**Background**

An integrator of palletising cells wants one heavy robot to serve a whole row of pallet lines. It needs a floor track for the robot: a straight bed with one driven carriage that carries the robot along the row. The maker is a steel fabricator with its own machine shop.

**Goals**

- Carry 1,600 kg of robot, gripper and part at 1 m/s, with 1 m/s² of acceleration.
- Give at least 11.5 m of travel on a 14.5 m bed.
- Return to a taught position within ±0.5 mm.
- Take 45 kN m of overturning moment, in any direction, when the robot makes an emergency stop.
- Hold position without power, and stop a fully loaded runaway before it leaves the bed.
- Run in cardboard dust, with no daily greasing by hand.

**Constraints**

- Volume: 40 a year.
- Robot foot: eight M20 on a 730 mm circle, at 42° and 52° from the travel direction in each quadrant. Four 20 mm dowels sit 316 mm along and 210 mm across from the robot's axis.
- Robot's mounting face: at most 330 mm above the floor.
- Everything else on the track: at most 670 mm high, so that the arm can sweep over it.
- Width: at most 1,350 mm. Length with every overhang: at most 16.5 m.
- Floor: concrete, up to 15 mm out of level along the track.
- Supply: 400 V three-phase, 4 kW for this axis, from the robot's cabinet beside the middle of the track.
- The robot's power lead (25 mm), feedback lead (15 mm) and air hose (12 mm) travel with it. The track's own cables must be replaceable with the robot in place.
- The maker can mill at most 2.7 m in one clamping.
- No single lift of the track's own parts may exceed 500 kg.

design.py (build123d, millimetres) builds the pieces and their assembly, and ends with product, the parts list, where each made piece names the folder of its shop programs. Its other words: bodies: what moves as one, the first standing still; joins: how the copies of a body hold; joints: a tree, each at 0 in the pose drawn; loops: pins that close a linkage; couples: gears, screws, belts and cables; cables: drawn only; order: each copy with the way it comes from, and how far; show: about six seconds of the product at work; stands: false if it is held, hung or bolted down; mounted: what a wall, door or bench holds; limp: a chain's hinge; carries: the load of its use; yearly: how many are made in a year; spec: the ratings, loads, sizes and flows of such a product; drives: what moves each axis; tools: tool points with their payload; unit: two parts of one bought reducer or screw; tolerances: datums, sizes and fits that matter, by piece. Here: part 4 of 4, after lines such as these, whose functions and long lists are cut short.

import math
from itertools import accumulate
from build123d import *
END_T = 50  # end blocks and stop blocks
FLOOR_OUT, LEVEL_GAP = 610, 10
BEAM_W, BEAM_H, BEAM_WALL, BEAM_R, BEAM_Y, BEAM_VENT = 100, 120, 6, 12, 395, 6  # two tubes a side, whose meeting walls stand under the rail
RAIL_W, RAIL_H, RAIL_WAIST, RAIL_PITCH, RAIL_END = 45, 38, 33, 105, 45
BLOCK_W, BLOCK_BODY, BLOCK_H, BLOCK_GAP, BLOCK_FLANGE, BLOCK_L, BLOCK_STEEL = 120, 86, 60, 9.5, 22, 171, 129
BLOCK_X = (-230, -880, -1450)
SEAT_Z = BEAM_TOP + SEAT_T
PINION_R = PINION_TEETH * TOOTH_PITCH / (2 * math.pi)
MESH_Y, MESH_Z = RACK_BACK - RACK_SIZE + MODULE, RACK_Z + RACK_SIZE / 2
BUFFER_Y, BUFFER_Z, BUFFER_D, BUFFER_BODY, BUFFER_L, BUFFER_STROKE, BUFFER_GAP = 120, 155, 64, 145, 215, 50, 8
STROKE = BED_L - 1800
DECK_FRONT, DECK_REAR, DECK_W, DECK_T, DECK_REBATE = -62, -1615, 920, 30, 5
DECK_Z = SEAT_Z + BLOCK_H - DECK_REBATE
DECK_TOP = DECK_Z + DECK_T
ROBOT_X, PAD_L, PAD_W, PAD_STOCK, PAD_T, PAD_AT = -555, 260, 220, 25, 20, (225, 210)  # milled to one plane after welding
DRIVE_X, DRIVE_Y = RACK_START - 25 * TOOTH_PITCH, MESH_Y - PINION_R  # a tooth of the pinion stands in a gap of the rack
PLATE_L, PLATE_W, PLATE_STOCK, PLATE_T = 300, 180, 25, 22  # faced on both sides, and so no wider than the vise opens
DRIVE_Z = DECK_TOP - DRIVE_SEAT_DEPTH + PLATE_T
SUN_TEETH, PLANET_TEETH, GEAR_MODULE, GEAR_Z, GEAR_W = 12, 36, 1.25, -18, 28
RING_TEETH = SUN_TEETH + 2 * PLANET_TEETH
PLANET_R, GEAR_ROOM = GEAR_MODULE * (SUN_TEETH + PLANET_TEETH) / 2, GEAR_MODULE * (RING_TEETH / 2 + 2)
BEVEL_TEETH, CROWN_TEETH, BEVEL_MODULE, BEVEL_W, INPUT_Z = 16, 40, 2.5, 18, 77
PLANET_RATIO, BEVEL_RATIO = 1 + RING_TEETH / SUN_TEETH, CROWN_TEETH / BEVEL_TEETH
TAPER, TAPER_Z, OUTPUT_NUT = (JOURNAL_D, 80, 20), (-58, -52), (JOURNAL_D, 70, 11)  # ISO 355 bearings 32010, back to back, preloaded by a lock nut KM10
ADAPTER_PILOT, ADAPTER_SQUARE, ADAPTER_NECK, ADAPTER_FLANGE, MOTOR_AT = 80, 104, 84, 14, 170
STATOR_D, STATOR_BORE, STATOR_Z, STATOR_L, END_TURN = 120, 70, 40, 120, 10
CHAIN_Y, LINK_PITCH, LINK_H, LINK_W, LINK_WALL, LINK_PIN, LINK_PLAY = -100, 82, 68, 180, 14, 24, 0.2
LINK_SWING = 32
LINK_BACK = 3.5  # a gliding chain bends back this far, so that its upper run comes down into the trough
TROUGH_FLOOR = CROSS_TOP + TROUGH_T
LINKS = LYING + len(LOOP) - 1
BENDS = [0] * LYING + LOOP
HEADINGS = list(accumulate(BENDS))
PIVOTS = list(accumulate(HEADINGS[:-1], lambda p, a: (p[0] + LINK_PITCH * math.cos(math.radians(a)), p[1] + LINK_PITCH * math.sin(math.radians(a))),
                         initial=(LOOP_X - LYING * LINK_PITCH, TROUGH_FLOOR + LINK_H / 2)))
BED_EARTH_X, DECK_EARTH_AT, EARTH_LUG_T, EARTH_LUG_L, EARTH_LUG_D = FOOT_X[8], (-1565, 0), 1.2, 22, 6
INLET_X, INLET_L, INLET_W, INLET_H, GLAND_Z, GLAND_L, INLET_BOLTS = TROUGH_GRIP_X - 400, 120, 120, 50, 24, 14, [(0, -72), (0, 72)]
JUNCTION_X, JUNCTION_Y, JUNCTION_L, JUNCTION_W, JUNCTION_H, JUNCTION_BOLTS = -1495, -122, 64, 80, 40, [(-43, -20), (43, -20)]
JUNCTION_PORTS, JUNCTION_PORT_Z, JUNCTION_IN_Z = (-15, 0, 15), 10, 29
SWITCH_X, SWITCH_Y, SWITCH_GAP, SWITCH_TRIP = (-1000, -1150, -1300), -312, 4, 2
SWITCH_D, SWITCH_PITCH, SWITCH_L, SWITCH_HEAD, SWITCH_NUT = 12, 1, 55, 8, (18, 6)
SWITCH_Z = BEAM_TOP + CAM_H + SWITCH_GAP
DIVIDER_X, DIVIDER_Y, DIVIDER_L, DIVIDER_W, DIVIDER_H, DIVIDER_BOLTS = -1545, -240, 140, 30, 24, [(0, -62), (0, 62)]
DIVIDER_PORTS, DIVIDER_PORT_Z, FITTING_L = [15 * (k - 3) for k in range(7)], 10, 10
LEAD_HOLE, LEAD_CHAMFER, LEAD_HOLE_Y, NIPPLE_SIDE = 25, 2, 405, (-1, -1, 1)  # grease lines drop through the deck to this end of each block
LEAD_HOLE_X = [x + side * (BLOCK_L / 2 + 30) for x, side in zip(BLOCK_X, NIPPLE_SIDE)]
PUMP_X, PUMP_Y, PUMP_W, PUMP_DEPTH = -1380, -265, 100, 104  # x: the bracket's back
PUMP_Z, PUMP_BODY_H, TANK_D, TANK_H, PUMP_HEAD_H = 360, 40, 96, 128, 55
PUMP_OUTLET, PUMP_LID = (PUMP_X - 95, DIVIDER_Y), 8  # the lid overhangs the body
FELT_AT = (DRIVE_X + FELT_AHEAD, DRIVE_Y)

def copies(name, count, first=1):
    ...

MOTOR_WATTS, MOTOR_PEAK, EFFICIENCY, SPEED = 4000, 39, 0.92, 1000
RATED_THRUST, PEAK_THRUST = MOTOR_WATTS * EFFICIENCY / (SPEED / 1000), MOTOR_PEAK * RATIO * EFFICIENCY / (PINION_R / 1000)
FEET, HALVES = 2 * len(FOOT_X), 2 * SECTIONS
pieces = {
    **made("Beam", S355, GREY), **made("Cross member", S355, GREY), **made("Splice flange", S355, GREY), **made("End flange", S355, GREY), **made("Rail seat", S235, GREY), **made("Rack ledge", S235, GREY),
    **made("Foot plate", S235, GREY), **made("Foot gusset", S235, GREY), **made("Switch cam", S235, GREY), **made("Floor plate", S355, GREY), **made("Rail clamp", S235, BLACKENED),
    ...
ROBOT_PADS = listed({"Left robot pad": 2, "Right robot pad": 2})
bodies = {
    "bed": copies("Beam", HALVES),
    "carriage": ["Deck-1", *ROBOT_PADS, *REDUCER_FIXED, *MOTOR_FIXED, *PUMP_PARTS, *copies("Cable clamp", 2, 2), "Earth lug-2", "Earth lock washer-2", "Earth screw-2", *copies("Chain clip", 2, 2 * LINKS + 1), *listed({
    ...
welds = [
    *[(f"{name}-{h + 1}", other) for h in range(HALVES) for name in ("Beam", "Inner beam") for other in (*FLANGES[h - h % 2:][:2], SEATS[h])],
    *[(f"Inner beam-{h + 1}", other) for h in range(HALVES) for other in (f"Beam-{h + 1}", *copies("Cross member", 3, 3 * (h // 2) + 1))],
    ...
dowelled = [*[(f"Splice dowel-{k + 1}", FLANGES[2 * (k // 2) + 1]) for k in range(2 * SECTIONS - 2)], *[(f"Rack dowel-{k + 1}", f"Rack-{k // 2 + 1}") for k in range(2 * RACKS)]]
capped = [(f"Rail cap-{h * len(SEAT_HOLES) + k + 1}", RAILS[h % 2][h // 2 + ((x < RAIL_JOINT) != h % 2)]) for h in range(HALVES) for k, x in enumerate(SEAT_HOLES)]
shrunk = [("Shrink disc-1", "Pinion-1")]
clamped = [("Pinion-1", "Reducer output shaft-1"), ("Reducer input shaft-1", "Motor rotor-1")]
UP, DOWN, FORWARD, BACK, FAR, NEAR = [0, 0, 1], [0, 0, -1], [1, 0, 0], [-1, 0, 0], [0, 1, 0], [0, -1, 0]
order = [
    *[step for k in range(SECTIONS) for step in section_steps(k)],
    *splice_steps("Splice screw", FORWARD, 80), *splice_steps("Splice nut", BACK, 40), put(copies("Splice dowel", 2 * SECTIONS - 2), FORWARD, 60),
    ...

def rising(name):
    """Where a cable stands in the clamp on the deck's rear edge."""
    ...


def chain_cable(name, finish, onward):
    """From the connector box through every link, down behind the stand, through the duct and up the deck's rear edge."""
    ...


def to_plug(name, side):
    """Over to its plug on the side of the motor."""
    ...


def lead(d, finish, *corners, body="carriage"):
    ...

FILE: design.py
def switch_lead(k):
    """Under the cover's lip, back through the bridges, and in behind the pump to the junction box."""
    x, head, lane, lying, port = SWITCH_X[k], SWITCH_Z + SWITCH_L + SWITCH_HEAD / 2, 6 * (k + 1) + 2 - BEAM_Y, DECK_TOP + 2.5, JUNCTION_X + JUNCTION_PORTS[k]
    gland, high = JUNCTION_Y - JUNCTION_W / 2 - GLAND_L, DECK_TOP + JUNCTION_PORT_Z
    return lead(5, "grey rubber", (x - SWITCH_HEAD / 2, SWITCH_Y, head), (x - 16, SWITCH_Y, head), (x - 45, SWITCH_Y - 15, lying), (x - 90, lane, lying), (port, lane, lying),
                (port, gland - 35, lying), (port, gland - 10, high), (port, gland, high))


def grease_line(port, track, block, offset, onward=None):
    """Out of the divider, along the deck's rear edge, forward under a cover, and down through the deck into the end cap of a block."""
    y, side, high, lying, low = DIVIDER_Y + DIVIDER_PORTS[port], 1 if port > 2 else -1, DECK_TOP + DIVIDER_PORT_Z, DECK_TOP + 2, DECK_Z - 8
    x, lane, drop = DECK_REAR + 5 * track, side * (LEAD_HOLE_Y + offset), LEAD_HOLE_X[block] + 4
    return lead(4, HOSE, (DIVIDER_X - DIVIDER_W / 2 - FITTING_L, y, high), (x, y, high), (x, y + side * 35, lying), (x, lane, lying), (drop, lane, lying), (drop, lane, low),
                *[(*p, low) for p in onward or [(BLOCK_X[block] + NIPPLE_SIDE[block] * BLOCK_L / 2, lane)]])


PUMP_SOCKET = (PUMP_X - PUMP_DEPTH - PUMP_LID / 2, PUMP_Y + 25)
HOSE, EARTH = "white plastic", "#9ab52a plastic"

# Supplies, all from the robot's cabinet, through the connector box:
#   400 V three-phase from the axis amplifier, behind its 16 A breaker, 10 A rated and 30 A peak: motor, by the motor cable (4 x 2.5 mm2 with earth) and its M23 plug.
#   24 V 1 A from the amplifier's brake output: brake, by a pair in the motor cable.
#   5 V 0.2 A from the amplifier's feedback input: absolute encoder, by the encoder cable and its M23 plug.
#   24 V from the cabinet's I/O, fused at 2 A: pump (one output) and the home and two overtravel switches (three inputs), by the signal cable and the junction box.
#   Protective earth, 6 mm2: one lead to the bed and one through the chain to the deck, each on a screw of its own, on bare metal.
#   The track runs inside the cell's fence, which is its guard. The cell's gates and stop buttons give a category 1 stop: the amplifier brakes the carriage and holds it
#   until the arm is at rest, then the brake drops and the two safe-torque-off channels open.
# The robot's power and feedback cables and its air hose come with it, and run uncut from the cabinet: up through the trough's first opening, under the clamp there,
# through the chain, whose crossbars open, and under the stand's clamp to the robot's base.
cables = [
    chain_cable("motor", "black rubber", to_plug("motor", 1)),
    chain_cable("encoder", "black rubber", to_plug("encoder", -1)),
    chain_cable("signal", "black rubber", [(x, rising("signal")[1], DECK_TOP + JUNCTION_IN_Z) for x in (rising("signal")[0], JUNCTION_X - JUNCTION_L / 2 - GLAND_L)]),
    chain_cable("earth", EARTH, [*[(x, rising("earth")[1], DECK_TOP + 20) for x in (rising("earth")[0], DECK_EARTH_AT[0])],
                                 *[(DECK_EARTH_AT[0], DECK_EARTH_AT[1] - EARTH_LUG_L - y, DECK_TOP + EARTH_LUG_D / 2) for y in (10, 0)]]),
    lead(6, EARTH, (INLET_X + INLET_L / 2, CHAIN_Y, TROUGH_FLOOR + 5), (BED_EARTH_X - EARTH_LUG_L, CHAIN_Y, TROUGH_FLOOR + EARTH_LUG_D / 2), body="bed"),
    lead(6, "black rubber", (JUNCTION_X, JUNCTION_Y, DECK_TOP + JUNCTION_H + GLAND_L), (JUNCTION_X, JUNCTION_Y, PUMP_Z - 10), (*PUMP_SOCKET, PUMP_Z + 10), (*PUMP_SOCKET, PUMP_Z + PUMP_BODY_H + TANK_H)),
    *[switch_lead(k) for k in range(len(SWITCH_X))],
    # grease: pump to divider, and on to the six blocks and the felt pinion
    lead(6, HOSE, (*PUMP_OUTLET, PUMP_Z), (*PUMP_OUTLET, DECK_TOP + DIVIDER_PORT_Z), (DIVIDER_X + DIVIDER_W / 2 + FITTING_L, DIVIDER_Y, DECK_TOP + DIVIDER_PORT_Z)),
    *[grease_line(port, block + 1, block, 7.5 - 5 * block) for block in range(3) for port in (2 - block, 3 + block)],
    grease_line(6, 4, 2, -7.5, [(LEAD_HOLE_X[2] + 4, DRIVE_Y), (FELT_AT[0] - 11, DRIVE_Y)]),
]


def travel_to(step):
    """The loop rolled back by one link for each step. Past its free span the upper run sags toward the trough, as far as its links bend back."""
    bend = SAG_BEND * min(max(step - FREE_SPAN, 0) / FREE_SPAN, 1)
    slopes = [bend * step / math.tau * math.sin(math.tau * (k + 0.5) / step) for k in range(step)]
    headings = HEADINGS[step:-1] + [HEADINGS[-1] + slope for slope in slopes]
    turns = [b - a for a, b in zip([0, *headings], headings)]
    return {"travel": -LINK_PITCH * sum(1 + math.cos(math.radians(slope)) for slope in slopes), **{f"chain pivot {k + 1}": round(turns[k] - BENDS[k], 5) for k in range(LINKS)}}


FREE_SPAN, SAG_BEND = 18, 3.1  # links; degrees a pivot
SHOW_STEPS = 40

product = {
    "name": "Linear robot track, 14.5 m",
    "yearly": 40,
    "pieces": pieces,
    "bodies": bodies,
    "joins": [[*pair, "weld"] for pair in welds] + [[*pair, "press"] for pair in dowelled + capped + shrunk] + [[*pair, "clamp"] for pair in clamped],
    "joints": [
        {"name": "travel", "type": "slide", "on": "bed", "moves": "carriage", "at": [ROBOT_X, 0, SEAT_Z + RAIL_H], "axis": FORWARD, "range": [-STROKE, 0]},
        {"name": "pinion", "type": "hinge", "on": "carriage", "moves": "pinion", "at": [DRIVE_X, DRIVE_Y, DRIVE_Z + TAPER_Z[1]], "axis": UP},
        {"name": "sun", "type": "hinge", "on": "carriage", "moves": "sun", "at": [DRIVE_X, DRIVE_Y, DRIVE_Z + INPUT_Z], "axis": UP},
        {"name": "rotor", "type": "hinge", "on": "carriage", "moves": "rotor", "at": [DRIVE_X - MOTOR_AT - STATOR_Z, DRIVE_Y, DRIVE_Z + INPUT_Z], "axis": BACK},
        *[{"name": f"planet {k + 1}", "type": "hinge", "on": "pinion", "moves": f"planet {k + 1}", "axis": UP,
           "at": [DRIVE_X + PLANET_R * math.cos(k * math.tau / 3), DRIVE_Y + PLANET_R * math.sin(k * math.tau / 3), DRIVE_Z + GEAR_Z + GEAR_W / 2]} for k in range(3)],
        {"name": "felt pinion", "type": "hinge", "on": "carriage", "moves": "felt pinion", "at": [*FELT_AT, MESH_Z], "axis": UP},
        *[{"name": f"chain pivot {k + 1}", "type": "hinge", "on": f"chain link {k}" if k else "bed", "moves": f"chain link {k + 1}", "at": [x, CHAIN_Y, z], "axis": NEAR,
           "range": [-LINK_BACK - BENDS[k] if k else 0, LINK_SWING - BENDS[k]], "limp": True} for k, (x, z) in enumerate(PIVOTS[:-1])],
    ],
    "loops": [{"between": [f"chain link {LINKS}", "carriage"], "at": [PIVOTS[-1][0], CHAIN_Y, PIVOTS[-1][1]], "axis": FAR}],
    "couples": [
        {"follows": "pinion", "drive": "travel", "ratio": math.degrees(1 / PINION_R), "between": ["Pinion-1", "Rack-1"], "unit": True},
        {"follows": "sun", "drive": "pinion", "ratio": PLANET_RATIO, "between": ["Reducer sun-1", "Reducer output shaft-1"], "unit": True},
        {"follows": "rotor", "drive": "sun", "ratio": BEVEL_RATIO, "between": ["Reducer input shaft-1", "Reducer sun-1"], "unit": True},
        # each planet rolls in the housing's ring gear, and is listed with its carrier
        *[{"follows": f"planet {k}", "drive": "pinion", "ratio": -RING_TEETH / PLANET_TEETH, "between": [f"Reducer planet-{k}", "Reducer output shaft-1"], "unit": True} for k in (1, 2, 3)],
        {"follows": "felt pinion", "drive": "travel", "ratio": math.degrees(1 / PINION_R), "between": ["Felt pinion-1", "Rack-1"], "unit": True},
    ],
    "drives": [{"joint": "travel", "by": ["Motor stator-1", "Motor rotor-1"], "rated": RATED_THRUST // 100 * 100, "peak": PEAK_THRUST // 100 * 100, "speed": SPEED, "brake": True}],
    "tools": [{"on": "Deck-1", "at": [ROBOT_X, 0, DECK_TOP + PAD_T], "payload_kg": 1600}],
    "cables": cables,
    "order": order,
    "show": [{"move": travel_to(n), "seconds": 2 * LINK_PITCH / SPEED, "steady": True} for n in range(1, SHOW_STEPS + 1)],
    "carries": [{"on": ROBOT_PADS, "newtons": 16000}],  # the robot also puts up to 45 kN m on the pads in an emergency stop
    "tolerances": {"Drive plate": {"features": [{"at": [0, 0, PLATE_T / 2], "size": "H7"}]}},
    "stands": False,
    "mounted": copies("Floor plate", FEET),
    "spec": {"grams": 3650000, "size": [None, 2 * FLOOR_OUT, None], "volts": 400, "watts": MOTOR_WATTS,
             "loads": [{"on": "Head stop block-1", "newtons": 60000, "way": FORWARD, "at": [-END_T, BUFFER_Y, BUFFER_Z]}]},  # the buffer, hit at full speed and load
}
